# Six-axis robot arm for sheet handling

**Who needs it and why**
- Sheet-metal and panel plants that run and repair their own machines. Their people lift sheets from pallets into racks and presses all day.
- We supply a jointed robot arm with its floor fixing and a suction gripper. The control cabinet exists already.

**What it must do**
- Carry 6 kg at the tool flange, gripper included: sheets up to 3 kg, from 250 × 250 mm.
- Carry 12 kg of the user's equipment near the elbow.
- Reach 1,373 mm from the base axis to the wrist centre, over a 300° sweep.
- Turn the three main joints at 135°/s or more and the wrist joints at 360°/s or more.
- Repeat within 0.1 mm at the flange.

**Site**
- Concrete floor, with the fixing inside 450 × 450 mm.
- Dust and splashes: IP54.
- Complete mass under 200 kg, for a 250 kg shop crane.

**When things go wrong**
- The arm and its load stay up when power fails.
- Joint positions survive a four-week shutdown.
- A runaway at full speed must not cost a casting or a gearbox.
- The plant's own fitter greases the arm without undressing it, and renews worn wrist cables without touching the rest of the wiring.

**Must fit**
- Cabinet: 200 V three-phase for six motors, two brake circuits, two 42-pole size 10 B plugs, and a 6 mm² earth lead with an M8 ring.
- Tools to ISO 9409-1-40-4-M6.
- A 6 mm air or vacuum hose, carried from the base to the elbow.

**Volume, cost and making**
- 1,500 a year.
- Factory cost of at most 11,000 dollars without the cabinet.
- We machine, cut gears, work sheet and assemble. Our suppliers cast, forge, mould plastics and rubber, extrude, weld, harden, coat, and sell drives, bearings and electrical parts.

The designer's answer:

**1. What loads the arm**

The worst pose is the arm stretched level with both loads on. If all 6 kg sat at the face of the cups, 173 mm from the wrist centre, J4 and J5 would each need 6 × 9.81 × 0.173 = 10.2 N m. J1 carries no weight on a level floor. Its torque goes into acceleration.

**2. Link lengths and the place of the elbow motor**

The shoulder stands 150 mm ahead of J1. The upper arm is 600 mm, and the forearm 615 mm with a 100 mm rise at the elbow: 150 + 600 + √(615² + 100²) = 1,373 mm.

J3's motor could stay at the shoulder and work the elbow through a rod. That would spare J2 the 3.8 kg motor, 3.8 × 9.81 × 0.6 = 22 N m. But the rod adds two joints to maintain and limits how far the elbow folds. I put the motor in the elbow.

A fork would hold the upper arm from both sides, but needs a second bearing and blocks the cable path. The J2 reducer has its own main bearings, so a one-sided arm is enough.

**3. Cast links, iron only where it stands still**

An upper arm milled from solid starts as a block of 747 × 166 × 72 mm, or 24 kg, for a piece of about 8 kg. At 1,500 a year and this cost aim it is sand cast in A356. So are the turret, elbow, forearm and wrist housings. The base doesn't move, so it is cheaper grey iron.

The arm is an open channel, 116 mm wide at its waist. On a section modulus of about 88 cm³, J2's 1,029 N m peak gives about 12 MPa. The forearm tube, 92 mm with a 5 mm wall, sees about 14 MPa from J3's 386 N m peak. Both are sized for stiffness and casting.

**4. Drives**

| Axis | Drive | Rated torque |
|---|---|---|
| J1 | 4 N m motor, 108:22 gears, hollow 32.54:1 cycloidal reducer | 490 N m |
| J2 | 4 N m motor, 153:1 cycloidal reducer | 412 N m |
| J3 | 1 N m motor, 161:1 cycloidal reducer | 129 N m |
| J4 | 1 N m motor, two spur stages, 48.6:1 | 45 N m |
| J5 | 0.5 N m motor, three spur stages, 58.8:1 | 26 N m |
| J6 | 0.4 N m motor, 50:1 strain wave set | 15 N m |

Cycloidal reducers are bought where shock and weight are highest. J4 and J5 need only 10.2 N m, so our own spur gears serve there and save two reducers. J5's motor lies crosswise in the forearm, so its train is flat and needs no bevel pair. J6 must be short, which favours the strain wave set. A 6 kg load 100 mm off its axis asks 5.9 N m.

**5. Taking the play out of cheap wrist gears**

The gears are hobbed and case hardened, and their flanks are not ground afterwards. Each module 1 mesh therefore has 0.10 mm of play. At J5's last wheel, 50 mm in radius, that is 2 mrad, or 0.2 mm at the flange: too much.

The last wheels of J4 and J5 are split. Four 87 N springs turn one half against the pinion's other flanks. They give 4 × 87 × 0.048 = 16.7 N m at J4 and 13.9 N m at J5, both above the 10.2 N m load. The earlier meshes leave J5 0.64 mrad, or 0.064 mm at the flange.

**6. Cables through the joints**

A loop outside the base would snag over a 300° sweep. The harness rises through J1 in a 49 mm pipe with an acetal liner, and a long bow in the base takes the twist. It loops past the shoulder, runs up the arm under a sheet cover and passes through J4's 31 mm bore.

At J5 the strands coil round a drum like a clock spring, so they bend and hardly twist. This last branch is a harness of its own, plugged in behind the forearm's cable cover. The air hose ends at the elbow.

**7. Power loss and runaway**

The cabinet has two brake circuits. They go to J2 and J3, which hold up the arm.

Each main joint has a steel stop that can be renewed. J1's drive peak of 1,225 N m presses 10.7 kN on its post. At 46.5 mm above the root, on a 24 × 20 mm section, that is about 310 MPa, just inside S355's yield. A harder blow should bend the post and spare the castings. J2 and J3 have turned posts with 18 and 13 mm shanks in rubber bumpers. J2's peak presses 8.2 kN on its post, 35 mm above the root fillet, which is about 500 MPa; J3's post sees much the same. Both are past yield and must be thicker.

**8. Floor plate and gripper**

With the base anchored directly, an exchanged robot would need careful realignment. A 380 × 400 × 30 mm plate stays on the floor, and two dowels locate the base on it. One sits in a slot, so the scatter of their spacing does no harm.

The gripper has four 76 mm cups on a 124 mm circle, 200 mm over all, which suits the smallest sheet. Its vacuum ring is milled into the disc, so no hoses run between the cups.

**Making**
- Sand castings: base, turret, upper arm, elbow, forearm and wrist housings, then milled and bored.
- Gravity die castings: J4 gear case and both J5 covers. They are small enough for 1,500 a year to repay a metal mould.
- Injection moulding in ABS: turret and elbow covers, drafted along the pull.
- Laser-cut and folded DC01: panel, plates, brackets and clamps, with hardly any tooling to pay for.
- Gears: 16MnCr5, turned, hobbed and case hardened, with ground seats. Idler wheels are separate, so the hob can run out beside each pinion.
- Turned or milled: stops, adapters, pivots, liners and gripper.
- Flame cut, then drilled and tapped: floor plate. Coiled from wire: the gear springs, whose blocks are sawn from key steel.
- Die cut: gaskets and foam seals.
- Bought: motors with absolute encoders, reducers, bearings, seals, connectors, cups and screws.

**Assembly**
1. Anchor the plate. Shut the base from below and set it on its dowels.
2. Fit liner, J1 reducer with pipe, centre gear, turret and J1 motor.
3. Fit the J2 reducer and motor, then the upper arm.
4. Build the elbow with its motors and bolt it to the arm.
5. Build the forearm with J5 and the J4 case, then bolt it on.
6. Lay the harness; fit panel, arm cover and saddles.
7. Plug in the J6 unit outside, slide it in and coil its strands.
8. Close the covers, grease, zero the axes and fit the gripper.

**Service**

The six grease nipples are reached with the covers on, J3's once the cable loop is pushed aside. The cells change from outside the rear panel.

**Check against the brief**
- 6 kg at the flange: to be tested. At full stretch, with the load at the flange face, estimates are 396 of 412 N m at J2 and 128 of 129 N m at J3. All 6 kg at the cups would take J3 slightly over, and so would the weight of wrist brakes; its stronger motor must cover both.
- 3 kg sheets: met by estimate, 3 kg and a 2.4 kg gripper making 5.4 of 6 kg. The cups are rated 4 × 150 = 600 N, against 29 N of sheet.
- 250 mm sheets: met, cups 200 mm over all.
- 12 kg at the elbow as well: missed for holding at full stretch. Estimates are about 485 N m at J2 and 145 N m at J3, above their ratings but under half their peaks. The arm may pass through that pose but not stay there. J2 needs a larger reducer, with wider seats in turret and arm, and both need stronger motors, sized with the wrist brakes' weight included. J3's reducer, rated 167 N m, must be checked with that weight and the load at the cups.
- Reach: met, 1,373 mm. Sweep: met, 340°.
- Speed: met with the present drives, 150 to 170°/s and 400 to 500°/s; the new ones for J2 and J3 must still reach 135°/s. The top speeds run the J2 and J6 motors 2 and 4 per cent over 4,000 rpm, so these axes must be limited to 156 and 480°/s, still above the brief.
- Repeatability: to be tested. J5's play alone uses 0.064 mm, so precise moves should approach from one side.
- Floor fixing: met, 380 × 400 mm; the cabinet plugs stand out about 100 mm behind it. The hold of its four M20 anchors in the concrete must be worked out. Mass: 173 kg by estimate, which leaves 27 kg for the larger drives, the brakes and the castings that grow with them; to be added up once these are chosen.
- IP54: to be tested.
- Load stays up without power: missed at the wrist. J2 and J3 have brakes, whose hold is to be tested. J1 and the wrist have none, and a loaded wrist sinks until it hangs. J4 to J6 need spring brakes too. The forearm's cable cover must grow for J5's, and the wrist and its fork for J6's; the room for J4's, and the current for five on two circuits, must be worked out. A sheet also drops once the user's vacuum is gone. The gripper needs, within its spare 0.6 kg, a non-return valve, a vacuum reservoir and a release valve that stays shut without power; how long they hold a sheet must be tested.
- Positions kept for four weeks: met. Under 1 mA for 672 h is 0.7 Ah, of about 12 Ah in an alkaline D cell.
- Runaway: missed at J2, J3 and J5, otherwise to be tested. Only the controller keeps the tool off the turret, so J2 or J3 can drive it into that casting. Closer stops, or a link at the tool that gives way first, must be worked out. Bent stops must be renewed. The posts of J2 and J3 must be sized anew for the peaks of their stronger drives. J4 to J6 have no stops, so a runaway of J4 or J5 can damage the cables, and J5 can drive the gripper into the forearm. J5 needs a renewable stop that catches it first; the blow on its gears must be worked out.
- Greasing: met. Separate wrist cables: met for the J6 branch only; the wires that J4 twists belong to the main harness. These need sealed plugs in the elbow, for which room must be found.
- Hose: met. Cabinet: met for the drives as modelled; whether it can feed the stronger motors and added brakes is open. Tool flange: nominal diameters and threads met, but its recess is only 4 mm deep, so a tool with a longer spigot won't seat. The recess must go to the standard's full depth. The hose from elbow to gripper is the user's, and the controller must keep J5 within 110° with this gripper.
- Cost: not costed; the parts and work must be added up against the 11,000 dollars before release. Castings, spur wrist gears and unground flanks serve it; three more brakes and larger drives work against it.

The model below has none of these changes yet, and can't be released without them.

design.py (build123d, millimetres) builds the pieces and their assembly, and ends with product, the parts list, where each made piece names the folder of its shop programs. Its other words: bodies: what moves as one, the first standing still; joins: how the copies of a body hold; joints: a tree, each at 0 in the pose drawn; couples: gears, screws, belts and cables; order: each copy with the way it comes from, and how far; show: about six seconds of the product at work; stands: false if it is held, hung or bolted down; mounted: what a wall, door or bench holds; carries: the load of its use; yearly: how many are made in a year; spec: the ratings, loads, sizes and flows of such a product; drives: what moves each axis; tools: tool points with their payload; harnesses: wires and cables with their ends, holds and runs, cut to length. Part 1 of 5:

FILE: design.py
"""Six-axis handling robot (6 kg, reach 1373 mm) on its floor plate, with a four-cup suction gripper.

Each link is drawn in its own frame: -x forward, -y the side of the upper arm, z up.
"""

import math
from functools import cache
from typing import NamedTuple

from build123d import *


# ---------------------------------------------------------------- axes and pose
SHOULDER_X, SHOULDER_Z = -150, 450  # J2, from J1 and the mounting face
UPPER_ARM, ELBOW_RISE, FOREARM_L, FLANGE_L = 600, 100, 615, 100
ARM_LEAN, FOREARM_LIFT, TOOL_TURN = 10.5, 4, 45
J2_AT, J3_AT, J5_AT, CENTRE = (SHOULDER_X, SHOULDER_Z), (0, -ELBOW_RISE), (-FOREARM_L, 0), (0, 0)

# ---------------------------------------------------------------- shop sizes
STOCK = 3  # left on cast faces that are machined
DRAFT = math.tan(math.radians(1.2))  # the flat partings leave a slight ridge on the castings
LEAD_IN = 0.5
DRILL_POINT = math.tan(math.radians(20))
END_FLOAT, PRELOAD = 0.2, 0.02  # behind an idler's bearing; on the J4 bearing pair
SLIP, SNUG = 0.04, 0.01  # clearance of a pilot, and of one that centres a gear or a bearing, taken off the shaft
SLOT_PLAY = 0.5  # of a dowel along its slot, each way
DIAMOND_LAND, DIAMOND_PRESS = 2, 0.02  # a diamond pin: the width of each land, the interference of its shank
GASKET, RUBBER_SHEET = 0.4, 0.5  # a gasket in its joint, and as cut
FOAM, FOAM_SHEET = 1, 1.5  # a cover's seal in its joint, and as cut
SHEET, BEND_R = 2, 2
COVER_WALL, TAB_W = 3, 15
CLINCH_HOLE, CLINCH_BODY = {4: 5.4, 5: 6.4}, {4: 7.9, 5: 8.7}  # self-clinching nuts
PITCH = {3: 0.5, 4: 0.7, 5: 0.8, 6: 1, 8: 1.25, 10: 1.5, 12: 1.75, 16: 2, 20: 2.5, 9.73: 0.907, 13.16: 1.337}
G1_8, G1_4 = 9.73, 13.16  # pipe threads, ISO 228
CLEAR = {3: 3.4, 4: 4.5, 5: 5.5, 6: 6.6, 8: 9, 10: 11, 12: 13.5, 16: 18, 20: 22}
CAP_HEAD = {3: (5.5, 2.5), 4: (7, 3), 5: (8.5, 4), 6: (10, 5), 8: (13, 6), 10: (16, 8), 12: (18, 10), 16: (24, 14)}  # ISO 4762: head, key
BUTTON_KEY = {4: 2.5, 5: 3, 6: 4, 8: 5}  # ISO 7380


class Cut(NamedTuple):
    """A machined feature. It runs along an axis from start to end; at holds its centres, or the outline of a face or pocket."""
    what: str
    kind: str  # face, pocket, channel (a ring, d at its middle), slot (d wide, between two centres), bore, seat (cut to a fit), lead-in, spot, drill, ream or tap
    axis: str
    start: float
    end: float
    at: list
    d: float = 0
    through: bool = False

    @property
    def way(self):
        """The side of its axis that the tool comes from."""
        return 1 if self.start > self.end else -1


class Round(float):
    """A corner radius in a turned outline, where a plain number is a chamfer."""


class Gear(NamedTuple):
    """Spur teeth, 20 degrees, between two heights of their piece."""
    module: float
    teeth: int
    low: float
    high: float
    shift: float = 0

    @property
    def r(self):
        return self.module * self.teeth / 2

    @property
    def tip(self):
        return self.r + self.module * (1 + self.shift)


class Servo(NamedTuple):
    """An AC servo motor: flange face on z = 0, shaft below."""
    flange: float
    ear: float
    pcd: float
    screw: int
    pilot: float
    pilot_l: float
    body: float
    length: float
    brake: float
    cap: float
    cap_l: float
    collar_l: float
    shaft: float
    shaft_l: float
    key: float
    end_tap: int  # 0: the shaft ends in an M10 stud
    play: float = SLIP  # of its pilot


class Cycloid(NamedTuple):
    """A two-stage cycloidal reducer with its own main bearings: the case seats on z = 0, the output looks up."""
    flange: float
    flange_t: float
    pilot: float
    pilot_l: float
    nose: float
    carrier: float
    output: float
    gear: float
    gear_top: float


class Post(NamedTuple):
    """A stop post: a thick spigot below z = 0, and a slim shank in a rubber bumper above it."""
    spigot: float
    deep: float
    shank: float
    high: float
    root: float
    bumper: float


def journal(bearing):
    """The k5 shaft that a main bearing (bore, outside, width) is pressed on; its outer ring slides into an H7 seat and is bonded there."""
    return round(bearing[0] + (0.008 if bearing[0] > 30 else 0.006), 3)


def housing(bearing):
    """The bore that an idler's bearing is pressed into; the g5 journal slides into its inner ring."""
    return round(bearing[1] - 0.01, 2)


def polar(r, angles, centre=CENTRE):
    return [(centre[0] + r * math.cos(math.radians(a)), centre[1] + r * math.sin(math.radians(a))) for a in angles]


def circle_of(pcd, count, first=0, centre=CENTRE):
    return polar(pcd / 2, [first + 360 * k / count for k in range(count)], centre)


def grid(du, dv, centre=CENTRE):
    return [(centre[0] + i * du / 2, centre[1] + j * dv / 2) for i in (-1, 1) for j in (-1, 1)]


def corners(*points):
    """An anticlockwise polygon (u, v, corner radius) as the circles that its outline wraps; hollow corners get a negative radius."""
    circles = []
    for before, here, after in zip(points[-1:] + points[:-1], points, points[1:] + points[:1]):
        p = Vector(here[:2])
        a, b = (p - Vector(before[:2])).normalized(), (Vector(after[:2]) - p).normalized()
        r = math.copysign(here[2] if len(here) > 2 else 0, a.cross(b).Z)
        centre = p + Vector(-a.Y - b.Y, a.X + b.X) * (r / (1 + a.dot(b)))
        circles.append((centre.X, centre.Y, r))
    return circles


def oblong(u0, u1, v0, v1, r=0):
    return corners((u0, v0, r), (u1, v0, r), (u1, v1, r), (u0, v1, r))


def centred(du, dv, r=0, centre=CENTRE):
    return oblong(centre[0] - du / 2, centre[0] + du / 2, centre[1] - dv / 2, centre[1] + dv / 2, r)


# ---------------------------------------------------------------- drives
J1_MOTOR = Servo(flange=130, ear=8, pcd=145, screw=8, pilot=110, pilot_l=6, body=128, length=105, brake=0, cap=86, cap_l=42,
                 collar_l=21, shaft=16, shaft_l=14.5, key=5, end_tap=0)
J2_MOTOR = J1_MOTOR._replace(brake=36, end_tap=6)
J4_MOTOR = Servo(flange=90, ear=6, pcd=100, screw=6, pilot=80, pilot_l=6, body=88, length=68, brake=0, cap=70, cap_l=26,
                 collar_l=8, shaft=10, shaft_l=17, key=3, end_tap=5)
J3_MOTOR = J4_MOTOR._replace(brake=30)
J5_MOTOR = Servo(flange=60, ear=5, pcd=70, screw=5, pilot=50, pilot_l=3, body=59, length=62, brake=0, cap=50, cap_l=24,
                 collar_l=15, shaft=9, shaft_l=10.5, key=3, end_tap=3)
J6_MOTOR = J5_MOTOR._replace(body=50, length=50, cap=44, cap_l=20, collar_l=11, shaft=8, key=2, play=SNUG)
SOCKET_H = 5  # of the sockets on an encoder cap
J2_REDUCER = Cycloid(flange=190, flange_t=20, pilot=160, pilot_l=22, nose=29, carrier=135, output=52, gear=30, gear_top=38)
J3_REDUCER = Cycloid(flange=145, flange_t=20, pilot=124, pilot_l=17, nose=26, carrier=105, output=46, gear=22, gear_top=28)
J1_RATIO, J2_RATIO, J3_RATIO, J6_RATIO = 32.54, 153, 161, 50
BACKLASH = {1.5: 0.06, 1: 0.05}
# The final wheels of J4 and J5 are split. Four springs of 87 N turn each setting ring against the pinion's other flanks and follow the run-out:
# 16.7 N m at J4 and 13.9 at J5, more than the allowed wrist moments
RING_T, RING_FLOAT, RING_SLACK, RING_PIN = 8, 0.2, 0.5, 3  # slack: how far a ring turns on once its pinion is out
SPRING_WIRE, SPRING_D, SPRING_COILS, SPRING_FREE, SPRING_L = 1.3, 7.5, 6, 18.3, 14
SPRING_BLOCK, RETAINER_W, RETAINER_T, SPRING_TURNS = 8, 10, 1, (0, 90, 180, 270)
SPRING_WINDOW = (SPRING_BLOCK + 0.5, RING_SLACK + SPRING_BLOCK + SPRING_L, 0.5)  # width, length, corner
WHEEL_KEY, WHEEL_GRIP = (3, 6), 0.02  # key DIN 6885 A 3 x 3 x 6 and interference of an idler's wheel on its pinion shaft

# ---------------------------------------------------------------- floor plate and base
PLATE_X, PLATE_Y, PLATE_T, PLATE_R = 380, 400, 30, 5
ANCHORS, ANCHOR_H = grid(330, 350), 75
FOOT_X, FOOT_Y, FOOT_T, FOOT_CORNER, FOOT_RELIEF = 150, 163, 14, 12, 82
FOOT_BOLTS = grid(250, 264)
FOOT_DOWELS = [(-110, 106), (110, -106)]
BOTTOM_D, BOTTOM_Z, BOTTOM_SCREWS = 280, 6, circle_of(269, 8, 22.5)  # the plate that shuts the cable room
WEEP_D = 3  # it lets condensate out under the foot
DRUM_R, BASE_H, BASE_WALL, BASE_DECK = 143, 210, 15, 30  # wall and deck
BOX_X, BOX_Y, BOX_SILL, BOX_WALL = 150, 102, 26, 11
NICHE_Y, NICHE_Z, NICHE_RIB = 122, (133, 165), 12
RIM_R = 129
STOP_BOLTS = polar(RIM_R, (-15, 15))
RIM_PLUGS = polar(RIM_R, range(45, 330, 30))  # threads for optional J1 stops
STOP_X, STOP_FOOT, STOP_W, STOP_H = (114, 138), 8, 20, 60
STOP_GROOVE = 3
PANEL_T, PANEL_Z = 4, (4, 208)
PANEL = oblong(1 - BOX_Y, BOX_Y - 1, *PANEL_Z, 3)
PANEL_OPENING = oblong(BOX_WALL - BOX_Y, BOX_Y - BOX_WALL, BOX_SILL, BASE_H - BASE_DECK, 8)
PANEL_X, BOX_FACE = BOX_X + PANEL_T, BOX_X - FOAM
PANEL_SCREWS = grid(184, 178, (0, 104))
SOCKETS = [(-46, 65), (-46, 137)]  # power, signal: size 10 B
SOCKET_SCREWS = [p for s in SOCKETS for p in grid(83, 32, s)]
SOCKET_L, SOCKET_W, SOCKET_TALL, INSERT_L, INSERT_W, INSERT_DEEP, HOOD_H, GLAND_H = 73, 43, 28, 64, 34, 14, 68, 38
BATTERY_AT, BATTERY_W, BATTERY_DEEP, CELL_D, CELL_L = (50, 104), 72, 60, 33, 61
BATTERY_FLANGE = centred(88, 104, 6)
BATTERY_SCREWS, CELL_LID_SCREWS = grid(70, 92), circle_of(92, 2, 90)  # the lid comes off by itself
AIR_INLET_AT, EARTH_AT = (22, 38), (62, 38)
EARTH_STUD_L, EARTH_STUD_OUT, EARTH_WASHER, EARTH_NUT = 50, 19, (8.4, 15, 0.8), (8, 13, 6.8)
STRAP_AT, STRAP_LUG_Z, STRAP_WASHER = (90, 73), (22, 36), (6.4, 11, 0.7)  # the lug that earths the casting
BRACKET_SCREWS = [(-49, 172), (49, 172)]
BRACKET_Z, BRACKET_X, TONGUE_Z, TONGUE_END, TONGUE_TIE = 159, 30, 57, -5, 8

# ---------------------------------------------------------------- J1 and turret
J1_CASE_D, J1_CASE_Z, J1_PILOT, J1_CARRIER_D, J1_SPIGOT, J1_TOP = 222, (212, 275), 176, 160, 92, 279
J1_BOLTS, J1_BOLT_SEAT = circle_of(128, 6, 30), 266
J1_CARRIER_DOWEL, J1_CASE_DOWEL = [(64, 0)], polar(104, [-70])
J1_ZERO = polar(104, [34])  # at zero a setting pin drops through turret and reducer case into the base
PIPE_D, PIPE_BORE, PIPE_FLANGE, PIPE_Z = 55, 49, 86, (201, 205, 322)
LINER_D, LINER_BORE, LINER_BELL, LINER_Z = 80, 43, 16, (172, 188, 231)  # the pipe's liner: mouth, ledge in the base, top
J1_BOSS_R, J1_WIRE_WAY, J1_BUSH_D, J1_BUSH_SEAT, J1_BUSH_BORE, J1_BUSH_Z = 29, 42, 49, 46, 15, (332, 346)  # the bush that shuts the pipe's top
PIPE_SCREWS = circle_of(76, 4, 45)
J1_WHEEL, J1_PINION = Gear(1.5, 108, 290, 302), Gear(1.5, 22, 289, 304)
J1_WHEEL_SCREWS = circle_of(88, 6)
J1_BEARING, J1_BEARING_Z, J1_SEAL = (60, 78, 10), 304, (PIPE_D, 70, 8)  # the wheel's screws go in past its bearing
J1_MOTOR_AT, = polar(J1_WHEEL.r + J1_PINION.r, [99])
DISC_R, DISC_FLAT, DECK_Z, PAD_Z, TURRET_BOLT_SEAT = 128, 117, 318, 325, 315
TURRET_BOLTS = polar(104, (-115, -100, -39, -4, 22, 46, 155, 169))
J1_INLET, J1_INLET_Y, J1_OUTLET, J2_GREASE = (24, 286), 123, (8, -78), (-33, SHOULDER_Z)
DOG_X, DOG_W, DOG_L, DOG_Z, DOG_SCREW_SEAT = (-140, -115), 16, 60, (259, 272, 287), 280.5  # nose end, foot, pocket floor
DOG_SCREWS = [(sum(DOG_X) / 2, s * 20) for s in (-1, 1)]
J2_FACE_Y, J2_MOTOR_Y, J2_DRUM_R = -65, -20, 99
WEB_Y, LAND_Y, SIDE_PLATE_Y = (-46, 6), -58, -40
WEB = corners((-56, 278, 3), (-56, 400, 20), (-44, 480, 80), (-110, 560, 50), (-254, 560, 98), (-254, 390, 50), (-200, 314, 30), (-140, 278, 6))
RIB = corners((-100, 390, 3), (-29, 390, 3), (-48, 495, 120), (-100, 546, 3))
LAND = corners((-100, 310, 3), (4, 310, 3), (-13, 399, 5), (-150, 399, 3), (-178, 361, 3), (-200, 323, 4), (-138, 283, 4))  # its ends stop J2
LUG_Z, LUG_THREADS = (298, 310), [(129, -45), (129, 45)]  # for transport fittings
REAR_LUG = oblong(90, 138, *LUG_Z, 2)
TURRET_COVER_Y, TURRET_FRONT = 173, -251.3
TURRET_COVER_RIM = [(70, 505, 60), (-151, 461, 104), (-194, 392, 61), (86, 371, 40), (16, 444, 140)]
TURRET_COVER_END = [(52, 490, 40), (-158.8, 436, 94), (-200.8, 391, 52), (62, 371, 32), (-12, 432, 125)]
COVER_EDGE_R = 18
WINDOW = (44, 86, 338, 406)
HOOK_HOLE, SIDE_PLATE_HOOK_HOLE = 3, (90, 431)  # a plate hangs by such a hole to be coated
SIDE_PLATE_SCREWS = [(-16, 354), (-28, 384)]
TURRET_CLAMP_SCREWS = [(31, 358), (97, 358)]
TURRET_CLAMP_Z = 380
TURRET_TABS = [(-72, 90, 0.05), (12, 42, 0.6)]  # cover screws: x at shoulder height, angle from there, arch of the cover over the tab
TURRET_COVER_SCREWS = [(16, 410), (16, 440)]  # from the front
BRACKET_H, BRACKET_W, BRACKET_FOOT, BRACKET_TIE, BRACKET_HOLES = 72, 24, 22, 50, [(14, -6), (14, 6)]
TURRET_BRACKET_X, PAD_EDGE = 31, 30.5

# ---------------------------------------------------------------- upper arm
ARM_Y, ARM_PARTING = (-158, -100), -107
HUB_R, WAIST = (83, 64), 58
ARM_SIDE = [(-22, 70, 100), (WAIST + 300, 245, -300), (WAIST + 300, 470, -300)]
ARM_OUTLINE = [(0, 0, HUB_R[0]), *ARM_SIDE, (0, UPPER_ARM, HUB_R[1]), *[(-x, z, r) for x, z, r in ARM_SIDE[::-1]]]
HUB_FACE_Y, HUB_FACE_D = (-154, -150), (124, 90)
CHANNEL_X, CHANNEL_Z, CHANNEL_FLOOR = 39, (78, 536), ARM_PARTING
ARM_RIBS, ARM_HOLES = (265, 375), (210, 320, 430)
J2_BOLTS = polar(50, [a + b for b in (0, 180) for a in (47, 68, 100, 135, 178)])
J3_BOLTS = polar(31, [a + b for b in (0, 180) for a in (-46, -6, 34)])
J2_CASE_BOLTS, J3_CASE_BOLTS = circle_of(175, 16, 11.25), circle_of(135, 10, 0)
J3_ADAPTER_T = 3
J2_HUB_DOWEL, J3_HUB_DOWEL, J2_CASE_DOWEL = polar(50, [22]), polar(36, [264]), circle_of(175, 1, 90)
J2_ZERO = [(0, 104)]  # with the arm upright a setting pin passes through it into the turret
J3_ZERO = circle_of(135, 1, 234)  # the hole of the J3 case's dowel; with the forearm square to the arm it also takes that pin
J2_HUB_O_RING, J3_BOLT_O_RING = (75, 3.1), (11.2, 3.55)  # bore, cord: they keep the grease from the hub bolts
HUB_PLUGS = [(0, 0), (-5, 21)]
BUMPER_AT, BUMPER_H, J2_STOP_Y, J2_STOP_BOSS_R, J2_STOP_FLOOR = (26, 123), 24, -92, 26, 5
J2_POST = Post(spigot=34, deep=38, shank=18, high=44, root=4, bumper=40)
J2_STOP_SCREW_Y = J2_STOP_Y - J2_POST.deep - J2_STOP_FLOOR
J3_LUG, J3_LUG_Y = [(56, 525, 9), (47, 521, 9)], -86
ARM_COVER_W = 86
ARM_COVER = [(-180, 136), (ARM_Y[0] - 1, 197), (ARM_Y[0] - 1, 446), (-183, 493)]  # y, z of the sheet's middle
ARM_COVER_SCREWS = grid(72, 212, (0, 320))
CLAMP_SPAN, CLAMP_W, CLAMP_IN, SLEEVE_D = 62, 14, 14, 33
GRIP_W, GRIP_T, GRIP_BORE = SLEEVE_D + 1.5, 10, 12  # the rubber block in each saddle, as cut

# ---------------------------------------------------------------- elbow: origin on the forearm axis, above J3
J3_FACE_Y, J3_MOTOR_Y, J3_DRUM_R, J3_DRUM_BLEND = -72, -30, 74, 12
DRUM_PLUG_AT, DRUM_PLUG_X = (-47, J3_AT[1]), J3_DRUM_R - 1.5
ELBOW_PARTING, ELBOW_SIDE_Y, GUSSET_Y, ELBOW_END_Y, ELBOW_TOP = -38, -48, -66, 128, 78
WALL_X, J4_MOTOR_X, SLOPE_END_Y = (-101, -87), -64, 49
ELBOW_WALL = corners((-66, -148, 8), (ELBOW_PARTING, -160, 8), (ELBOW_END_Y + STOCK, -154, 24), (ELBOW_END_Y + STOCK, 66, 24), (SLOPE_END_Y + 2, 69, 2),
                     (SLOPE_END_Y - 2, 80, 4), (ELBOW_PARTING, 82, 4), (-69.5, 42, 8), (-69.5, -48, 8))
GUSSET = corners((-98, -146, 4), (-20, -150, 4), (-44, -40, 4), (-44, 2, 6), (-90, 32, 6), (-98, 32, 4))
ELBOW_FRAME = corners((-95, -50, 3), (57, -60, 3), (55, 4, 6), (-1, 68, 3), (-1, 76, 3), (-95, 76, 3))
ELBOW_WINDOW = (-40, 6, -26, 11)
SLOPE = [(59, 6), (3, 70)]  # x, z of the connector plate's sloping face
ELBOW_PLATE_SCREWS = [(-20, 23), (46, -9)]
ELBOW_SLIT_X = 22
J3_OUTLET, J3_OUTLET_Z = (34, -55), -36.8
TOOL_SOCKET_AT, AIR_OUTLET_AT, SPARE_PORT_AT = (27, 29), (68, 34), (56, -18)  # up the slope, y
SPARE_PORT_D, ELBOW_HOOK_HOLE = 10, (28, 54)
ELBOW_COVER_RIM = corners((70, -170, 50), (70, 79, 22), (-140, 79, 22), (-140, -170, 22))
ELBOW_COVER_END = corners((66, -160, 42), (66, 72, 22), (-140, 72, 22), (-140, -160, 22))
ELBOW_COVER_SCREWS = [(-93, 25), (-93, -112)]
ELBOW_TAB_AT = (62, 42)
CASE_X, CASE_LOBE_X, CASE_FLOOR = -171, -148, -135
OCTAGON = corners((-70, 43, 10), (-70, -48, 10), (-35, -88, 10), (35, -88, 10), (70, -48, 10), (70, 43, 10), (35, 86, 10), (-35, 86, 10))
CASE_LOBE = corners((-25, -84, 10), (20, -103, 10), (90, -103, 10), (109, -80, 10), (109, 20, 10), (38, 78, 10))
TOP_PAD, TOP_PAD_Z = (-160, 30), 97  # front end, half width
TOP_PAD_THREADS = grid(36, 40, (-131, 0))
CASE_BOLTS = [(-58, 40), (-58, -44), (0, 74), (-20, -74), (72, 36), (98, -5), (89, -87), (17, -92)]
CASE_DOWELS, CASE_BOLT_SEAT = [(-30, 68), (99, -66)], -142
J4_BEARING, J4_BEARING_X, J4_SEAL, J4_PIPE_SEAL = (60, 78, 10), (-159, -143), (70, 90, 10), (35, 47, 7)
J4_WHEEL, J4_SECOND = Gear(1, 116, -132, -123, -0.3), Gear(1, 15, -133, -111, 0.3)
J4_RING, J4_RING_BORE, J4_SPRING_R, J4_WEB_X = J4_WHEEL._replace(low=J4_WHEEL.high, high=J4_WHEEL.high + RING_T), 80, 48, -126
J4_FIRST, J4_PINION = Gear(1, 88, -111, -103, -0.2), Gear(1, 14, -112, -103, 0.2)
J4_MOTOR_AT, J4_MOTOR_SCREWS = (72, 0), polar(J4_MOTOR.pcd / 2, (45, 135, 315))
J4_SPANS = (J4_WHEEL.r + J4_SECOND.r, J4_FIRST.r + J4_PINION.r)
J4_IDLER_AT, = polar(J4_SPANS[0], [-math.degrees(math.acos((J4_SPANS[0] ** 2 + J4_MOTOR_AT[0] ** 2 - J4_SPANS[1] ** 2) / (2 * J4_SPANS[0] * J4_MOTOR_AT[0])))])
J4_IDLER_BEARING = (10, 22, 6)
J4_BOLTS, J4_BORE, J4_PIPE_X = circle_of(47, 6, 30), 31, (-141, -88)
J4_GREASE = [(84, -34), (66, -74)]
J4_DOWEL, J4_HUB_GAP = circle_of(47, 1), 0.5
BUSH_D, BUSH_SEAT, BUSH_BORE, BUSH_X = 30, 27.5, 7.5, (-78, -66)  # the bush that seals the forearm's wires in the elbow wall
J3_STOP_AT, J3_STOP_WEB_AT = (polar(r, [126.5], J3_AT)[0] for r in (91, 80))
J3_STOP_Y, J3_STOP_BOSS_R = GUSSET_Y + 2, 18
J3_POST = Post(spigot=20, deep=42, shank=13, high=32, root=2.5, bumper=30)
J3_STOP_GROOVE, J3_STOP_SCREW_Y, J3_STOP_SCREW_X = (16, 6), -28, J3_STOP_AT[0] + 18  # the groove in which the post's screw ends
ELBOW_BRACKET_AT = (-24, 10)

# ---------------------------------------------------------------- forearm
TUBE_D, TUBE_WALL, TUBE_X, TUBE_FLANGE, TUBE_SPIGOT, TUBE_BLEND = 92, 5, -173, 26, 4, 8  # wall and flange
FORK_Y, FORK_X, FORE_H = 42, -514, 48
LEFT_Y, RIGHT_Y, GEAR_FLOOR = -53, 74, 56
LEFT_R, RIGHT_R, RIGHT_REAR, GEAR_RIM = 42, 63, -470, 10
CABLE_COVER_Y, CABLE_COVER_RIM, GEAR_COVER_Y = -71, LEFT_Y - FOAM + 2, 96
CABLE_COVER = [(*J5_AT, LEFT_R), (-500, -7, 40), (-355, -34, 13), (-355, 34, 13), (-500, 7, 40)]
CABLE_COVER_EDGE, CABLE_COVER_RAMP = 9, (-386, -340)
CABLE_COVER_SCREWS = grid(156, 74, (-435, 0))
HATCH = (-506, -378, -35, 35)
J5_WHEEL, J5_THIRD = Gear(1, 100, 57.5, 65.5), Gear(1, 17, 57, 78)
J5_RING, J5_RING_BORE, J5_SPRING_R, J5_WEB_Y = J5_WHEEL._replace(low=J5_WHEEL.high, high=J5_WHEEL.high + RING_T), 64, 40, 62
J5_SECOND_WHEEL, J5_SECOND = Gear(1, 68, 78, 85), Gear(1, 17, 76, 85)
J5_FIRST_WHEEL, J5_PINION = Gear(1, 60, 58, 66), Gear(1, 24, 57 - GASKET, 68 - GASKET)
J5_THIRD_AT = (J5_AT[0] + J5_WHEEL.r + J5_THIRD.r, 0)
J5_SECOND_AT = (J5_THIRD_AT[0] + J5_SECOND_WHEEL.r + J5_SECOND.r, 0)
J5_MOTOR_AT = (J5_SECOND_AT[0] + J5_FIRST_WHEEL.r + J5_PINION.r, 0)
J5_BEARING, J5_SEAL, J5_IDLER_BEARING, J5_IDLER_Y = (40, 52, 7), (40, 47, 4), (8, 19, 6), 86
J5_SHIM = 0.5  # under the left outer ring: picked in steps of 0.02 to the measured fork, for no end play
GEAR_COVER_SCREWS = [*polar(RIGHT_R - 5, range(90, 271, 45), J5_AT), *polar(RIGHT_R - 5, range(-90, 91, 45), (RIGHT_REAR, 0)),
                     *grid((RIGHT_REAR - J5_AT[0]) / 3, 2 * (RIGHT_R - 5), ((RIGHT_REAR + J5_AT[0]) / 2, 0))]
GEAR_COVER_DOWELS = [(-545, RIGHT_R - 5), (-545, 5 - RIGHT_R)]
J5_GREASE = [(-640, 26), (-460, -26)]
FORE_BRACKET_AT, J5_CLAMP_X, J5_CLAMP_SPAN, J5_CLAMP_D = (-396, -6), -524, 30, 7
J5_GRIP = (3.5, 8, 12)  # the rubber tube under that clamp: bore, outside, length
J5_CLAMP_SCREWS = [(J5_CLAMP_X, s * J5_CLAMP_SPAN / 2) for s in (-1, 1)]

# ---------------------------------------------------------------- wrist: origin at its centre, flange below
WRIST_X, WRIST_Y, WRIST_R, WRIST_Z, PIVOT_Y = 84, 78, 6, (-30, 77), 36
HUB_SCREWS, PIVOT_SCREWS, PIVOT_BORE = circle_of(26, 6), circle_of(30, 4, 45), 20
J5_DOWEL = circle_of(30, 1, 90)
SPOOL_R, SPOOL_H, SPOOL_FLANGE, SPOOL_FLAT, SPOOL_TURN, SPOOL_PIN_R = 17, 8.5, (26, 1.5), 7, 135, 14  # the drum on the pivot's liner
WRIST_SCREWS, WRIST_DOWELS = grid(72, 58), [(-37, 0), (37, 0)]
NOSE_D, NOSE_Z, SPLINE_Z, ROLLER = 80, (-76, -50), -52, (28, 80, 12)
NOSE_SCREWS, SPLINE_SCREWS, FLEX_SCREWS = circle_of(71, 8, 22.5), circle_of(54, 12), circle_of(19, 6)
SPLINE_O_RING, ROLLER_O_RING = (61, 1.5), (46, 1.5)  # bore, cord: above and below the first adapter
SPLINE_RECESS_R, ROLLER_RECESS_R, RECESS_DEEP = 32.2, 25, 1.2  # their recesses
SPLINE_D, SPLINE_W, SPLINE_PD, FLEX_Z, FLEX_BOSS, SPLINE_RING_T = 60, 6.5, 43.2, -73.5, 3.5, 2.5  # strain wave set, size 17
FLANGE_D, FLANGE_RECESS, FLANGE_SCREWS, FLANGE_DOWEL = 50, 25, circle_of(40, 4, 45), [(20, 0)]  # ISO 9409-1-40-4-M6

# ---------------------------------------------------------------- gripper
GRIPPER_D, GRIPPER_Z, LID_D, LID_Z = 180, (-130, -97), 170, -108
LID_SCREWS = circle_of(158, 8, 10) + circle_of(92, 4, 55)
CHANNEL_D, CHANNEL_W, CHANNEL_DEEP = 124, 16, 12  # vacuum ring
CUPS, CUP_D, CUP_H = circle_of(CHANNEL_D, 4, 55), 76, 43
BARB_Z, GRIPPER_BORE = -117, 70


# ================================================================ modelling aids
def across(x):
    return Plane.YZ.offset(x)


def side(y):
    return Plane.XZ.offset(-y)


def level(z):
    return Plane.XY.offset(z)


PLANES = {"X": across, "Y": side, "Z": level}
WAYS = {"X": Vector(1, 0, 0), "Y": Vector(0, 1, 0), "Z": Vector(0, 0, 1)}
UP, DOWN = (Align.CENTER, Align.CENTER, Align.MIN), (Align.CENTER, Align.CENTER, Align.MAX)


def outline(circles, plane=Plane.XY, grow=0):
    """The face inside a band that is wrapped anticlockwise round circles (u, v, r), set out by grow."""
    circles = [(Vector(u, v), r + grow) for u, v, r in circles]
    if len(circles) == 1:
        return plane * Face(Wire.make_circle(circles[0][1], Plane(circles[0][0])))
    normals, edges = [], []
    for (a, ra), (b, rb) in zip(circles, circles[1:] + circles[:1]):
        normals.append(math.atan2((b - a).Y, (b - a).X) - math.acos((ra - rb) / (b - a).length))
    for k, (centre, r) in enumerate(circles):
        (after, r_after), first, last = circles[(k + 1) % len(circles)], normals[k - 1], normals[k]
        turn = (last - first) % math.tau if r > 0 else -((first - last) % math.tau)
        start, middle, end = (Vector(math.cos(a), math.sin(a)) for a in (first, first + turn / 2, last))
        if r:
            edges.append(Edge.make_three_point_arc(centre + start * r, centre + middle * r, centre + end * r))
        edges.append(Edge.make_line(centre + end * r, after + end * r_after))
    return plane * Face(Wire(edges))


def prism(circles, planes, start, end, grow=0):
    return Solid.extrude(outline(circles, planes(start), grow), planes(end).origin - planes(start).origin)


def tiers(planes, *rows, edges=(0, 0)):
    """A ruled body through rows (height, outline, grow), with the edges of its first and last face rounded."""
    body = Solid.make_loft([outline(circles, planes(h), grow).outer_wire() for h, circles, grow in rows], ruled=True)
    for (h, *_), r in zip((rows[0], rows[-1]), edges):
        if r:
            body = body.fillet(r, [e for e in body.edges() if all(abs(planes(h).to_local_coords(e @ t).Z) < 1e-4 for t in (0, 0.5))])
    return body


def drafted(circles, planes, start, end, parting=None, edges=(0, 0), grow=0, draft=DRAFT):
    """A body that has its outline at the parting (or at start) and tapers away from there."""
    parting = start if parting is None else parting
    heights = [start, *[parting] * (min(start, end) < parting < max(start, end)), end]
    return tiers(planes, *[(h, circles, grow - draft * abs(h - parting)) for h in heights], edges=edges)


def half_section(points):
    """A turned outline (r, z, chamfer) as plain corners."""
    plain = []
    for before, here, after in zip(points[-1:] + points[:-1], points, points[1:] + points[:1]):
        p = Vector(here[:2])
        plain += [p + (Vector(q[:2]) - p).normalized() * here[2] for q in (before, after)] if len(here) > 2 else [p]
    return [(p.X, p.Y) for p in plain]


def turned(points):
    rounds = [p for p in points if isinstance(p[-1], Round)]
    face = Face(Wire.make_polygon([(r, 0, z) for r, z in half_section([p[:2] if p in rounds else p for p in points])]))
    for r, z, radius in rounds:
        face = face.fillet_2d(radius, face.vertices().sort_by_distance((r, 0, z))[:1])
    return Solid.revolve(face, 360, Axis.Z)


def ring_section(bore, outside, low, high, edge=0.3):
    return [(bore / 2, low, edge), (outside / 2, low, edge), (outside / 2, high, edge), (bore / 2, high, edge)]


def folded(middle, plane, width, thickness=SHEET):
    """A strip of sheet bent along a line through its middle, standing half its width to each side of the plane."""
    points = [Vector(p) for p in middle]
    runs = [(b - a).normalized() for a, b in zip(points, points[1:])]
    sides = {-1: [], 1: []}
    for p, a, b in zip(points, runs[:1] + runs, runs + runs[-1:]):
        for hand, edge in sides.items():
            q, turn = p + Vector(-a.Y - b.Y, a.X + b.X) * (hand * thickness / 2 / (1 + a.dot(b))), a.cross(b).Z
            edge.append((q.X, q.Y, 0 if abs(turn) < 1e-9 else BEND_R + thickness * (turn * hand < 0)))
    return prism(corners(*sides[-1], *sides[1][::-1]), plane.offset, -width / 2, width / 2)


def toothed(gear):
    """The teeth as a disc: each flank an arc through three points of the involute, each root fully rounded."""
    angle = math.radians(20)
    base, root = gear.r * math.cos(angle), gear.tip - 2.25 * gear.module
    foot = max(base, root + 0.3 * gear.module)
    half = (gear.module * (math.pi / 2 + 2 * gear.shift * math.tan(angle)) - BACKLASH[gear.module]) / (2 * gear.r) + math.tan(angle) - angle

    def flank(tooth, hand, r):
        roll = math.acos(base / r)
        a = math.tau * tooth / gear.teeth + hand * (half - math.tan(roll) + roll)
        return Vector(r * math.cos(a), r * math.sin(a), gear.low)

    edges, radii = [], (foot, (foot + gear.tip) / 2, gear.tip)
    for k in range(gear.teeth):
        (u, v), = polar(root, [360 * (k + 0.5) / gear.teeth])
        edges += [Edge.make_three_point_arc(*[flank(k, -1, r) for r in radii]), Edge.make_line(flank(k, -1, gear.tip), flank(k, 1, gear.tip)),
                  Edge.make_three_point_arc(*[flank(k, 1, r) for r in radii[::-1]]),
                  Edge.make_three_point_arc(flank(k, 1, foot), (u, v, gear.low), flank(k + 1, -1, foot))]
    return Solid.extrude(Face(Wire(edges)), (0, 0, gear.high - gear.low))


def places(axis, height, points, way=1):
    """Locations at points of a plane across an axis; their z looks along the axis, or against it."""
    plane = PLANES[axis](height)
    return [Location(Plane(plane.from_local_coords(p), plane.x_dir, WAYS[axis] * way)) for p in points]


def tap_drill(d):
    return round(d - PITCH[d] + 0.001, 1)


def drill_size(cut):
    return {"tap": tap_drill, "ream": lambda d: d - 0.2}.get(cut.kind, float)(cut.d)


def drilled_depth(cut):
    """How deep the drill's full diameter goes under a blind thread or reamed hole."""
    return abs(cut.start - cut.end) + (0 if cut.through or cut.kind == "drill" else 1 if cut.kind == "ream" else 2.5 * PITCH[cut.d])


def cutters(cut):
    """The room that a feature takes."""
    if cut.kind in ("face", "pocket"):
        return [prism(cut.at, PLANES[cut.axis], cut.start, cut.end)]
    depth, r = abs(cut.start - cut.end), cut.d / 2
    if cut.kind == "slot":
        return [prism([(*centre, r) for centre in cut.at], PLANES[cut.axis], cut.start, cut.end)]
    if cut.kind == "channel":
        return [place * turned([(r + s * CHANNEL_W / 2, z) for s, z in ((-1, -depth), (1, -depth), (1, 0), (-1, 0))]) for place in places(cut.axis, cut.start, cut.at, cut.way)]
    mouth = [(r, -LEAD_IN), (r + LEAD_IN, 0)] if cut.kind in ("seat", "lead-in") else [(r, 0)]
    floor = [(0, -depth), (r, -depth)]
    if cut.kind in ("drill", "ream", "tap") and not cut.through:
        pilot, deep = drill_size(cut) / 2, drilled_depth(cut)
        floor = [(0, -deep - pilot * DRILL_POINT), (pilot, -deep)] + [(pilot, -depth), (r, -depth)] * (cut.kind != "drill")
    tool = turned([(0, 0), *floor, *mouth])
    return [place * tool for place in places(cut.axis, cut.start, cut.at, cut.way)]


def machine(cuts):
    """Takes the features off the piece that is being built."""
    for cut in cuts:
        add(cutters(cut), mode=Mode.SUBTRACT)


def moved(points, centre):
    return [(u + centre[0], v + centre[1]) for u, v in points]


def zero_mark(axis, height, point, way):
    """A dimple; at an axis's zero it stands beside the one on the next link"""
    return Cut("zero mark", "drill", axis, height, height - way, [point], 2)


def dowel_slot(what, axis, start, end, dowel, toward, d):
    """A dowel's slot. It points toward the pilot or the other dowel, which sets the place, so that this dowel only sets the angle"""
    run = (Vector(toward) - Vector(dowel)).normalized() * SLOT_PLAY
    return Cut(what, "slot", axis, start, end, moved([(-run.X, -run.Y), (run.X, run.Y)], dowel), d + SLIP)


def motor_screws(motor, centre=CENTRE):
    return circle_of(motor.pcd, 4, 45, centre)


# ================================================================ castings
def base_room():
    """The cored cable room, open below and to the rear"""
    inner, ceiling = DRUM_R - BASE_WALL, BASE_H - BASE_DECK
    with BuildPart() as room:
        add(tiers(level, (-40, [(0, 0, inner)], 0), (ceiling, [(0, 0, inner)], 0), edges=(0, 8)))
        waist = NICHE_Y - BASE_WALL + 2
        add(prism(corners((-140, -50), (140, -50), (140, 85), (waist, 120, 20), (waist, 200), (-waist, 200), (-waist, 120, 20), (-140, 85)), across, -150, 150), mode=Mode.INTERSECT)
        add(prism(PANEL_OPENING, across, 0, BOX_X + 40))
        lug = oblong(STRAP_AT[0] - 11, STRAP_AT[0] + 11, STRAP_LUG_Z[0] - 2, STRAP_LUG_Z[1], 3)
        add(drafted(lug, side, STRAP_AT[1] - 11, DRUM_R, edges=(2, 0), draft=-DRAFT), mode=Mode.SUBTRACT)
    return room.part


def base_body():
    with BuildPart() as body:
        add(prism([(0, 0, DRUM_R)], level, 5, BASE_H + 10))
        add(prism(oblong(0, BOX_X, -BOX_Y, BOX_Y), level, 5, BASE_H + 10))
        fillet([e for e in body.edges().filter_by(Axis.Z) if 50 < e.center().X < 120], 20)
        add(drafted(oblong(-200, 200, -20, BASE_H + STOCK + 2.6, 4), side, -150, 150, 0), mode=Mode.INTERSECT)
        foot, end = (oblong(-x, x, -6, FOOT_T + 1.5, 2) for x in (FOOT_X + 0.5, FOOT_X - FOOT_CORNER))
        knee = FOOT_Y - FOOT_CORNER
        add(tiers(side, *[(y, end if abs(y) == FOOT_Y else foot, DRAFT * (FOOT_Y - abs(y))) for y in (-FOOT_Y, -knee, 0, knee, FOOT_Y)]))
        fillet(body.edges(Select.NEW), 6)
        split(bisect_by=across(BOX_FACE), keep=Keep.BOTTOM)
        split(bisect_by=level(-STOCK))
        for hand in (-1, 1):
            for x in ((NICHE_RIB, 90), (-90, -NICHE_RIB)):
                add(drafted(oblong(*x, *NICHE_Z, 3), side, hand * (DRUM_R + 2), hand * NICHE_Y, draft=2 * DRAFT), mode=Mode.SUBTRACT)
    return body.part


BASE_CUTS = [
    Cut("mounting face", "face", "Z", -8, 0, centred(320, 340)),
    Cut("relief between the pads", "face", "Z", 0, 3, centred(2 * FOOT_RELIEF, 420)),
    Cut("top face", "face", "Z", BASE_H + 8, BASE_H, centred(320, 300)),
    Cut("J1 spigot seat", "seat", "Z", BASE_H, LINER_Z[1], [CENTRE], J1_SPIGOT),
    Cut("liner way", "bore", "Z", LINER_Z[1], BASE_H - BASE_DECK, [CENTRE], LINER_D + 0.4, True),
    Cut("J1 reducer threads", "tap", "Z", BASE_H, BASE_H - BASE_DECK, J1_BOLTS, 12, True),
    Cut("stop threads", "tap", "Z", BASE_H, BASE_H - 20, STOP_BOLTS + RIM_PLUGS, 12),
    Cut("washer seats", "spot", "Z", FOOT_T + 5, FOOT_T, FOOT_BOLTS, 34),
    Cut("foot holes", "drill", "Z", 0, FOOT_T + 3, FOOT_BOLTS, CLEAR[16], True),
    Cut("panel threads", "tap", "X", BOX_FACE, BOX_FACE - 16, PANEL_SCREWS, 8),
    Cut("reducer dowel and zero holes", "ream", "Z", BASE_H, BASE_H - 8, J1_CARRIER_DOWEL + J1_ZERO, 8),
    Cut("foot dowel hole", "ream", "Z", 0, 9, FOOT_DOWELS[:1], 10),
    dowel_slot("foot dowel slot", "Z", 0, 9, FOOT_DOWELS[1], FOOT_DOWELS[0], 10),
    Cut("bottom plate recess", "bore", "Z", 0, BOTTOM_Z, [CENTRE], BOTTOM_D + 1),
    Cut("bottom plate threads", "tap", "Z", BOTTOM_Z, BOTTOM_Z + 9, BOTTOM_SCREWS, 4),
    Cut("earth strap seat", "spot", "Z", STRAP_LUG_Z[0] - 5, STRAP_LUG_Z[0], [STRAP_AT], 16),
    Cut("earth strap thread", "tap", "Z", STRAP_LUG_Z[0], STRAP_LUG_Z[1] + 1, [STRAP_AT], 6, True),
]


def make_base():
    with BuildPart() as base:
        add(base_body())
        add(base_room(), mode=Mode.SUBTRACT)
        machine(BASE_CUTS)
    return base.part


def turret_body():
    low = J1_CASE_Z[1] - STOCK
    with BuildPart() as body:
        add(prism([(0, 0, DISC_R)], level, low - 5, DECK_Z + 10))
        add(drafted(oblong(-150, DISC_FLAT, low - 2.5, DECK_Z + 3.5, 4), side, -130, 130, 0), mode=Mode.INTERSECT)
        add(drafted(REAR_LUG, side, -90, 90, 0, grow=1.5) & prism(corners((80, -90), (142, -52), (142, 52), (80, 90)), level, low, PAD_Z))
        add(drafted(oblong(-84, 56, 301, PAD_Z + STOCK + 3, 7), side, SIDE_PLATE_Y + 3, J1_MOTOR_AT[1] + 67, 0, edges=(0, 3)))  # J1 motor pad
        fillet(body.edges(Select.NEW), 3)
        add(prism([(0, 0, J1_BOSS_R)], level, DECK_Z, J1_BUSH_Z[1] + 10) & drafted(oblong(-40, 40, low, J1_BUSH_Z[1] + STOCK, 4), side, -40, 40, 0))  # boss of the J1 bush
        add(drafted(oblong(DOG_X[0] - 3, -100, low, 310, 4), side, -42, 42, 0))  # seat of the stop dog
        add(drafted(WEB, side, *WEB_Y, 0))
        add(drafted(oblong(TURRET_FRONT - 2.5, -225, 400, 452, 3), side, 0, 25))  # lip under the cover
        add(drafted(RIB, side, SIDE_PLATE_Y, WEB_Y[0] - 1, edges=(0, 2)))
        add(drafted(LAND, side, SIDE_PLATE_Y, LAND_Y, edges=(0, 2)))
        add(drafted([(*J2_AT, J2_DRUM_R)], side, SIDE_PLATE_Y, J2_FACE_Y - STOCK))
    return body.part


def turret_rooms():
    """The cored way through the J2 drum with the recess for the motor, and the cored J1 gear room"""
    step = J2_FACE_Y + J2_REDUCER.pilot_l
    section = [(0, -110), (76, -110), (76, step, 3), (51, step), (51, J2_MOTOR_Y + STOCK), (87, J2_MOTOR_Y + STOCK, 1), (88, 45), (0, 45)]
    gear_room, ceiling, wire_way = J1_PILOT / 2 - STOCK, J1_BEARING_Z - STOCK, J1_WIRE_WAY / 2 - STOCK
    return [places("Y", 0, [J2_AT])[0] * turned(section),
            turned([(0, 230), (gear_room, 230), (gear_room, ceiling, 3), (32, ceiling), (30, 319, 4), (wire_way, 319), (wire_way, 375), (0, 375)])]


TURRET_CUTS = [
    Cut("reducer face", "face", "Z", J1_CASE_Z[1] - 7, J1_CASE_Z[1], centred(300, 270)),

    Cut("J1 case seat and gear room", "seat", "Z", J1_CASE_Z[1], J1_BEARING_Z, [CENTRE], J1_PILOT + 0.1),
    Cut("centre bearing seat", "seat", "Z", J1_BEARING_Z, J1_BEARING_Z + J1_BEARING[2], [CENTRE], J1_BEARING[1]),
    Cut("inner ring relief", "bore", "Z", J1_BEARING_Z + J1_BEARING[2], J1_BEARING_Z + J1_BEARING[2] + 1, [CENTRE], J1_BEARING[1] - 5),
    Cut("pipe seal seat", "seat", "Z", J1_BEARING_Z + J1_BEARING[2] + 1, PAD_Z - 2, [CENTRE], J1_SEAL[1]),
    Cut("wire way", "bore", "Z", PAD_Z - 2, J1_BUSH_Z[1] + 5, [CENTRE], J1_WIRE_WAY, True),
    Cut("top of the boss", "bore", "Z", J1_BUSH_Z[1] + 5, J1_BUSH_Z[1], [CENTRE], 2 * J1_BOSS_R + 3),
    Cut("sealing bush seat", "seat", "Z", *J1_BUSH_Z[::-1], [CENTRE], J1_BUSH_SEAT),
    Cut("turret bolt holes", "drill", "Z", J1_CASE_Z[1], DECK_Z + 4, TURRET_BOLTS, CLEAR[10], True),
    Cut("stop dog pocket", "pocket", "Z", J1_CASE_Z[1], DOG_Z[2], oblong(DOG_X[0] - 25, DOG_X[1] + 5.5, -DOG_L / 2 - 0.05, DOG_L / 2 + 0.05, 5.5)),
    Cut("stop dog threads", "tap", "Z", DOG_Z[2], DOG_Z[2] + 16, DOG_SCREWS, 8),
    Cut("J1 case dowel", "ream", "Z", J1_CASE_Z[1], J1_CASE_Z[1] + 8, J1_CASE_DOWEL, 8),
    Cut("J1 zero hole", "ream", "Z", J1_CASE_Z[1], DECK_Z + 4, J1_ZERO, 8, True),
    Cut("lug threads", "tap", "Z", LUG_Z[1], LUG_Z[0] - 1, LUG_THREADS, 8, True),
    Cut("lug thread seats", "spot", "Z", LUG_Z[1] + 2, LUG_Z[1], LUG_THREADS, 12),
    Cut("J1 motor pad", "face", "Z", PAD_Z + 7, PAD_Z, oblong(-130, 100, PAD_EDGE, 210)),
    Cut("bracket pad", "face", "Z", PAD_Z + 7, PAD_Z, oblong(PAD_EDGE, 100, -80, 60)),
    Cut("J1 motor seat", "seat", "Z", PAD_Z, PAD_Z - 7, [J1_MOTOR_AT], J1_MOTOR.pilot),
    Cut("pinion room", "bore", "Z", PAD_Z - 7, 279.5, [J1_MOTOR_AT], 40),
    Cut("J1 motor threads", "tap", "Z", PAD_Z, PAD_Z - 13, motor_screws(J1_MOTOR, J1_MOTOR_AT), 8),
    Cut("turret bolt seats", "spot", "Z", DECK_Z + 14, TURRET_BOLT_SEAT, TURRET_BOLTS, 20),
    Cut("bracket threads", "tap", "Z", PAD_Z, PAD_Z - 7.5, moved(BRACKET_HOLES, (TURRET_BRACKET_X, 0)), 4),
    Cut("J1 grease outlet", "tap", "Z", DECK_Z, J1_BEARING_Z, [J1_OUTLET], 6, True),
    Cut("grease outlet seat", "spot", "Z", DECK_Z + 5, DECK_Z, [J1_OUTLET], 20),
    Cut("grease inlet seat", "spot", "Y", DISC_R, J1_INLET_Y, [J1_INLET], 14),
    Cut("J1 grease way", "drill", "Y", J1_INLET_Y, 82, [J1_INLET], 5, True),
    Cut("J1 grease inlet", "tap", "Y", J1_INLET_Y, J1_INLET_Y - 10, [J1_INLET], 6, True),
    Cut("J2 face", "face", "Y", J2_FACE_Y - 5, J2_FACE_Y, centred(204, 204, 0, J2_AT)),
    Cut("J2 case seat", "seat", "Y", J2_FACE_Y, J2_FACE_Y + J2_REDUCER.pilot_l + 3, [J2_AT], J2_REDUCER.pilot),
    Cut("J2 case threads", "tap", "Y", J2_FACE_Y, J2_FACE_Y + 17, moved(J2_CASE_BOLTS, J2_AT), 8),
    dowel_slot("J2 case dowel slot", "Y", J2_FACE_Y, J2_FACE_Y + 9, *moved(J2_CASE_DOWEL, J2_AT), J2_AT, 6),
    Cut("J2 zero hole", "ream", "Y", WEB_Y[0], WEB_Y[0] + 15, moved(J2_ZERO, J2_AT), 5),
    Cut("J2 motor face", "bore", "Y", J2_MOTOR_Y + 5, J2_MOTOR_Y, [J2_AT], 173),
    Cut("J2 motor seat", "seat", "Y", J2_FACE_Y + J2_REDUCER.pilot_l + 3, J2_MOTOR_Y + 4, [J2_AT], J2_MOTOR.pilot, True),
    Cut("J2 motor seat", "lead-in", "Y", J2_MOTOR_Y, J2_MOTOR_Y - 1, [J2_AT], J2_MOTOR.pilot),
    Cut("J2 motor threads", "tap", "Y", J2_MOTOR_Y, J2_MOTOR_Y - 13, motor_screws(J2_MOTOR, J2_AT), 8),
    Cut("side plate threads", "tap", "Y", SIDE_PLATE_Y, SIDE_PLATE_Y - 12, SIDE_PLATE_SCREWS, 6),
    Cut("front face", "face", "X", TURRET_FRONT - 4, TURRET_FRONT, oblong(-50, 30, 385, 490)),
    Cut("cover threads", "tap", "X", TURRET_FRONT, TURRET_FRONT + 8.5, TURRET_COVER_SCREWS, 5),
    Cut("J2 grease way", "drill", "X", TURRET_FRONT, -204, [J2_GREASE], 5, True),
    Cut("J2 grease port", "tap", "X", TURRET_FRONT, TURRET_FRONT + 10, [J2_GREASE], 6, True),
]


def make_turret():
    with BuildPart() as turret:
        add(turret_body())
        add(turret_rooms(), mode=Mode.SUBTRACT)
        machine(TURRET_CUTS)
    return turret.part


def upper_arm_body():
    outer, inner = ARM_Y
    with BuildPart() as channel:
        add(tiers(side, (outer - 1, oblong(-CHANNEL_X, CHANNEL_X, *CHANNEL_Z, 12), 0),
                  (CHANNEL_FLOOR, oblong(2 - CHANNEL_X, CHANNEL_X - 2, CHANNEL_Z[0] + 14, CHANNEL_Z[1] - 60, 12), 0), edges=(0, 5)))
        for z in ARM_RIBS:
            add(drafted(centred(100, 7, 2, (0, z)), side, inner, CHANNEL_FLOOR - 9, edges=(0, 1.5)), mode=Mode.SUBTRACT)
        for x, z in ARM_COVER_SCREWS:
            add(drafted([(x, z, 9), (1.3 * x, z, 12)], side, inner, outer - 2), mode=Mode.SUBTRACT)
        add(drafted([(*BUMPER_AT, J2_STOP_BOSS_R + 1)], side, inner, J2_STOP_SCREW_Y - 2, edges=(0, 3), draft=2 * DRAFT), mode=Mode.SUBTRACT)
    with BuildPart() as body:
        add(drafted(ARM_OUTLINE, side, outer, inner, ARM_PARTING, edges=(11, 4), draft=2 * DRAFT))
        add(channel.part, mode=Mode.SUBTRACT)
        for z in ARM_HOLES:
            add(drafted([(0, z, 17)], side, inner + 1, CHANNEL_FLOOR - 1), mode=Mode.SUBTRACT)
        for z, reducer in ((0, J2_REDUCER), (UPPER_ARM, J3_REDUCER)):
            add(drafted([(0, z, reducer.carrier / 2 - STOCK)], side, inner + 1, ARM_PARTING, edges=(0, 3)), mode=Mode.SUBTRACT)
        add(drafted([(*BUMPER_AT, J2_STOP_BOSS_R)], side, inner - 2, J3_LUG_Y + STOCK, draft=2 * DRAFT))
        fillet(body.edges(Select.NEW), 3)
        add(drafted(J3_LUG, side, ARM_PARTING - 8, J3_LUG_Y, ARM_PARTING, edges=(5, 3)))
        fillet(body.edges(Select.NEW), 3)
    return body.part


J2_OUTPUT_Y, J3_OUTPUT_Y = J2_FACE_Y - J2_REDUCER.output, J3_FACE_Y - J3_REDUCER.output
ARM_TOP = (0, UPPER_ARM)
UPPER_ARM_CUTS = [
    Cut("stop boss", "bore", "Y", J3_LUG_Y + 5, J3_LUG_Y, [BUMPER_AT], 2 * J2_STOP_BOSS_R + 4),
    Cut("J2 output seat", "seat", "Y", ARM_Y[1], J2_OUTPUT_Y, [CENTRE], J2_REDUCER.carrier),
    Cut("J3 output seat", "seat", "Y", ARM_Y[1], J3_OUTPUT_Y - J3_ADAPTER_T, [ARM_TOP], J3_REDUCER.carrier),
    Cut("O-ring recess", "bore", "Y", J2_OUTPUT_Y, J2_OUTPUT_Y - 2.5, [CENTRE], 81.2),
    Cut("J2 grease room", "bore", "Y", J2_OUTPUT_Y - 2.5, HUB_FACE_Y[0] + 10, [CENTRE], 70),
    Cut("hub bolt holes", "drill", "Y", J2_OUTPUT_Y, HUB_FACE_Y[0], J2_BOLTS + moved(J3_BOLTS, ARM_TOP), CLEAR[10], True),
    Cut("stop socket", "seat", "Y", J3_LUG_Y, J2_STOP_Y - J2_POST.deep, [BUMPER_AT], J2_POST.spigot),
    Cut("stop screw seat", "spot", "Y", J2_STOP_SCREW_Y - 4, J2_STOP_SCREW_Y, [BUMPER_AT], 17),
    Cut("stop screw hole", "drill", "Y", J2_STOP_SCREW_Y, J2_STOP_Y - J2_POST.deep, [BUMPER_AT], CLEAR[8], True),
    Cut("J2 hub dowel", "ream", "Y", J2_OUTPUT_Y, J2_OUTPUT_Y - 8, J2_HUB_DOWEL, 8),
    Cut("J3 hub dowel", "ream", "Y", J3_OUTPUT_Y - J3_ADAPTER_T, J3_OUTPUT_Y - J3_ADAPTER_T - 7, moved(J3_HUB_DOWEL, ARM_TOP), 8),
    Cut("J2 zero hole", "ream", "Y", ARM_Y[1], CHANNEL_FLOOR, J2_ZERO, 5, True),
    Cut("J3 zero hole", "ream", "Y", ARM_Y[1], ARM_Y[1] - 24, moved(J3_ZERO, ARM_TOP), 5),
    Cut("way to the J3 zero hole", "drill", "Y", ARM_Y[0], ARM_Y[1] - 22, moved(J3_ZERO, ARM_TOP), CLEAR[5]),
    Cut("J2 bolt face", "bore", "Y", ARM_Y[0], HUB_FACE_Y[0], [CENTRE], HUB_FACE_D[0]),
    Cut("J3 bolt face", "bore", "Y", ARM_Y[0], HUB_FACE_Y[1], [ARM_TOP], HUB_FACE_D[1]),
    Cut("J2 grease outlet", "tap", "Y", HUB_FACE_Y[0], HUB_FACE_Y[0] + 10, [CENTRE], 6, True),
    Cut("J3 grease ways", "drill", "Y", HUB_FACE_Y[1], J3_OUTPUT_Y, moved(HUB_PLUGS, ARM_TOP), 5, True),
    Cut("J3 grease ports", "tap", "Y", HUB_FACE_Y[1], HUB_FACE_Y[1] + 11, moved(HUB_PLUGS, ARM_TOP), 6, True),
    Cut("cable cover threads", "tap", "Y", ARM_Y[0], ARM_Y[0] + 13, ARM_COVER_SCREWS, 6),
]


def make_upper_arm():
    with BuildPart() as arm:
        add(upper_arm_body())
        machine(UPPER_ARM_CUTS)
    return arm.part


def elbow_housing_body():
    front, back = WALL_X
    with BuildPart() as body:
        add(prism(ELBOW_WALL, across, front - 10, back + 10))
        add(drafted(oblong(front - STOCK - 3, back + 3.5, -200, 200, 5), side, -70, 140, ELBOW_PARTING), mode=Mode.INTERSECT)
        add(drafted(oblong(front + 2, J4_MOTOR_X + STOCK + 3, -51, 51, 7), side, ELBOW_PARTING, 120, edges=(0, 3)))  # J4 motor pad
        fillet(body.edges(Select.NEW), 3)
        add(drafted(ELBOW_FRAME, side, ELBOW_PARTING, ELBOW_SIDE_Y + SHEET))
        add(drafted(oblong(*ELBOW_WINDOW, 5), side, ELBOW_SIDE_Y, ELBOW_PARTING + 1), mode=Mode.SUBTRACT)
        add(drafted(oblong(front + 2, ELBOW_WINDOW[0] - 0.5, -40, ELBOW_TOP, 8), side, ELBOW_PARTING, ELBOW_SIDE_Y, edges=(0, 5)))
        add(drafted(oblong(front + 2, 0, ELBOW_TOP - 8, ELBOW_TOP + 0.5, 3), side, ELBOW_PARTING, SLOPE_END_Y - 2))  # roof
        add(drafted(GUSSET, side, ELBOW_PARTING, GUSSET_Y, edges=(0, 3)))
        add(drafted([(*J3_STOP_AT, J3_STOP_BOSS_R)], side, GUSSET_Y - 0.5, J3_STOP_Y + J3_POST.deep + 5, ELBOW_PARTING, edges=(2, 2)))  # socket of the J3 stop
        add(drafted([(*J3_STOP_WEB_AT, J3_STOP_BOSS_R - 2)], side, ELBOW_PARTING, GUSSET_Y + 1))
        drum = [(*J3_AT, J3_DRUM_R)]
        add(tiers(side, (J3_FACE_Y - STOCK, drum, 0), (ELBOW_PARTING, drum, 0.8), (ELBOW_PARTING + 5, drum, -11), (J3_MOTOR_Y + STOCK, drum, -12)))
        fillet(body.edges().sort_by_distance((57, ELBOW_PARTING - 4, -51))[0], J3_DRUM_BLEND)
        add([drafted([(*J3_AT, J3_MOTOR.pilot / 2 - STOCK - 1)], side, J3_FACE_Y - 5, J3_MOTOR_Y + 5, ELBOW_PARTING, draft=-2 * DRAFT),
             drafted([(*J3_AT, J3_REDUCER.pilot / 2 - STOCK)], side, J3_FACE_Y - 5, J3_FACE_Y + J3_REDUCER.pilot_l, edges=(0, 2), draft=2 * DRAFT)], mode=Mode.SUBTRACT)
    return body.part


ELBOW_HOUSING_CUTS = [
    Cut("J3 face", "face", "Y", J3_FACE_Y - 5, J3_FACE_Y, centred(154, 154, 0, J3_AT)),
    Cut("J3 case seat", "seat", "Y", J3_FACE_Y, J3_FACE_Y + J3_REDUCER.pilot_l + 3, [J3_AT], J3_REDUCER.pilot),
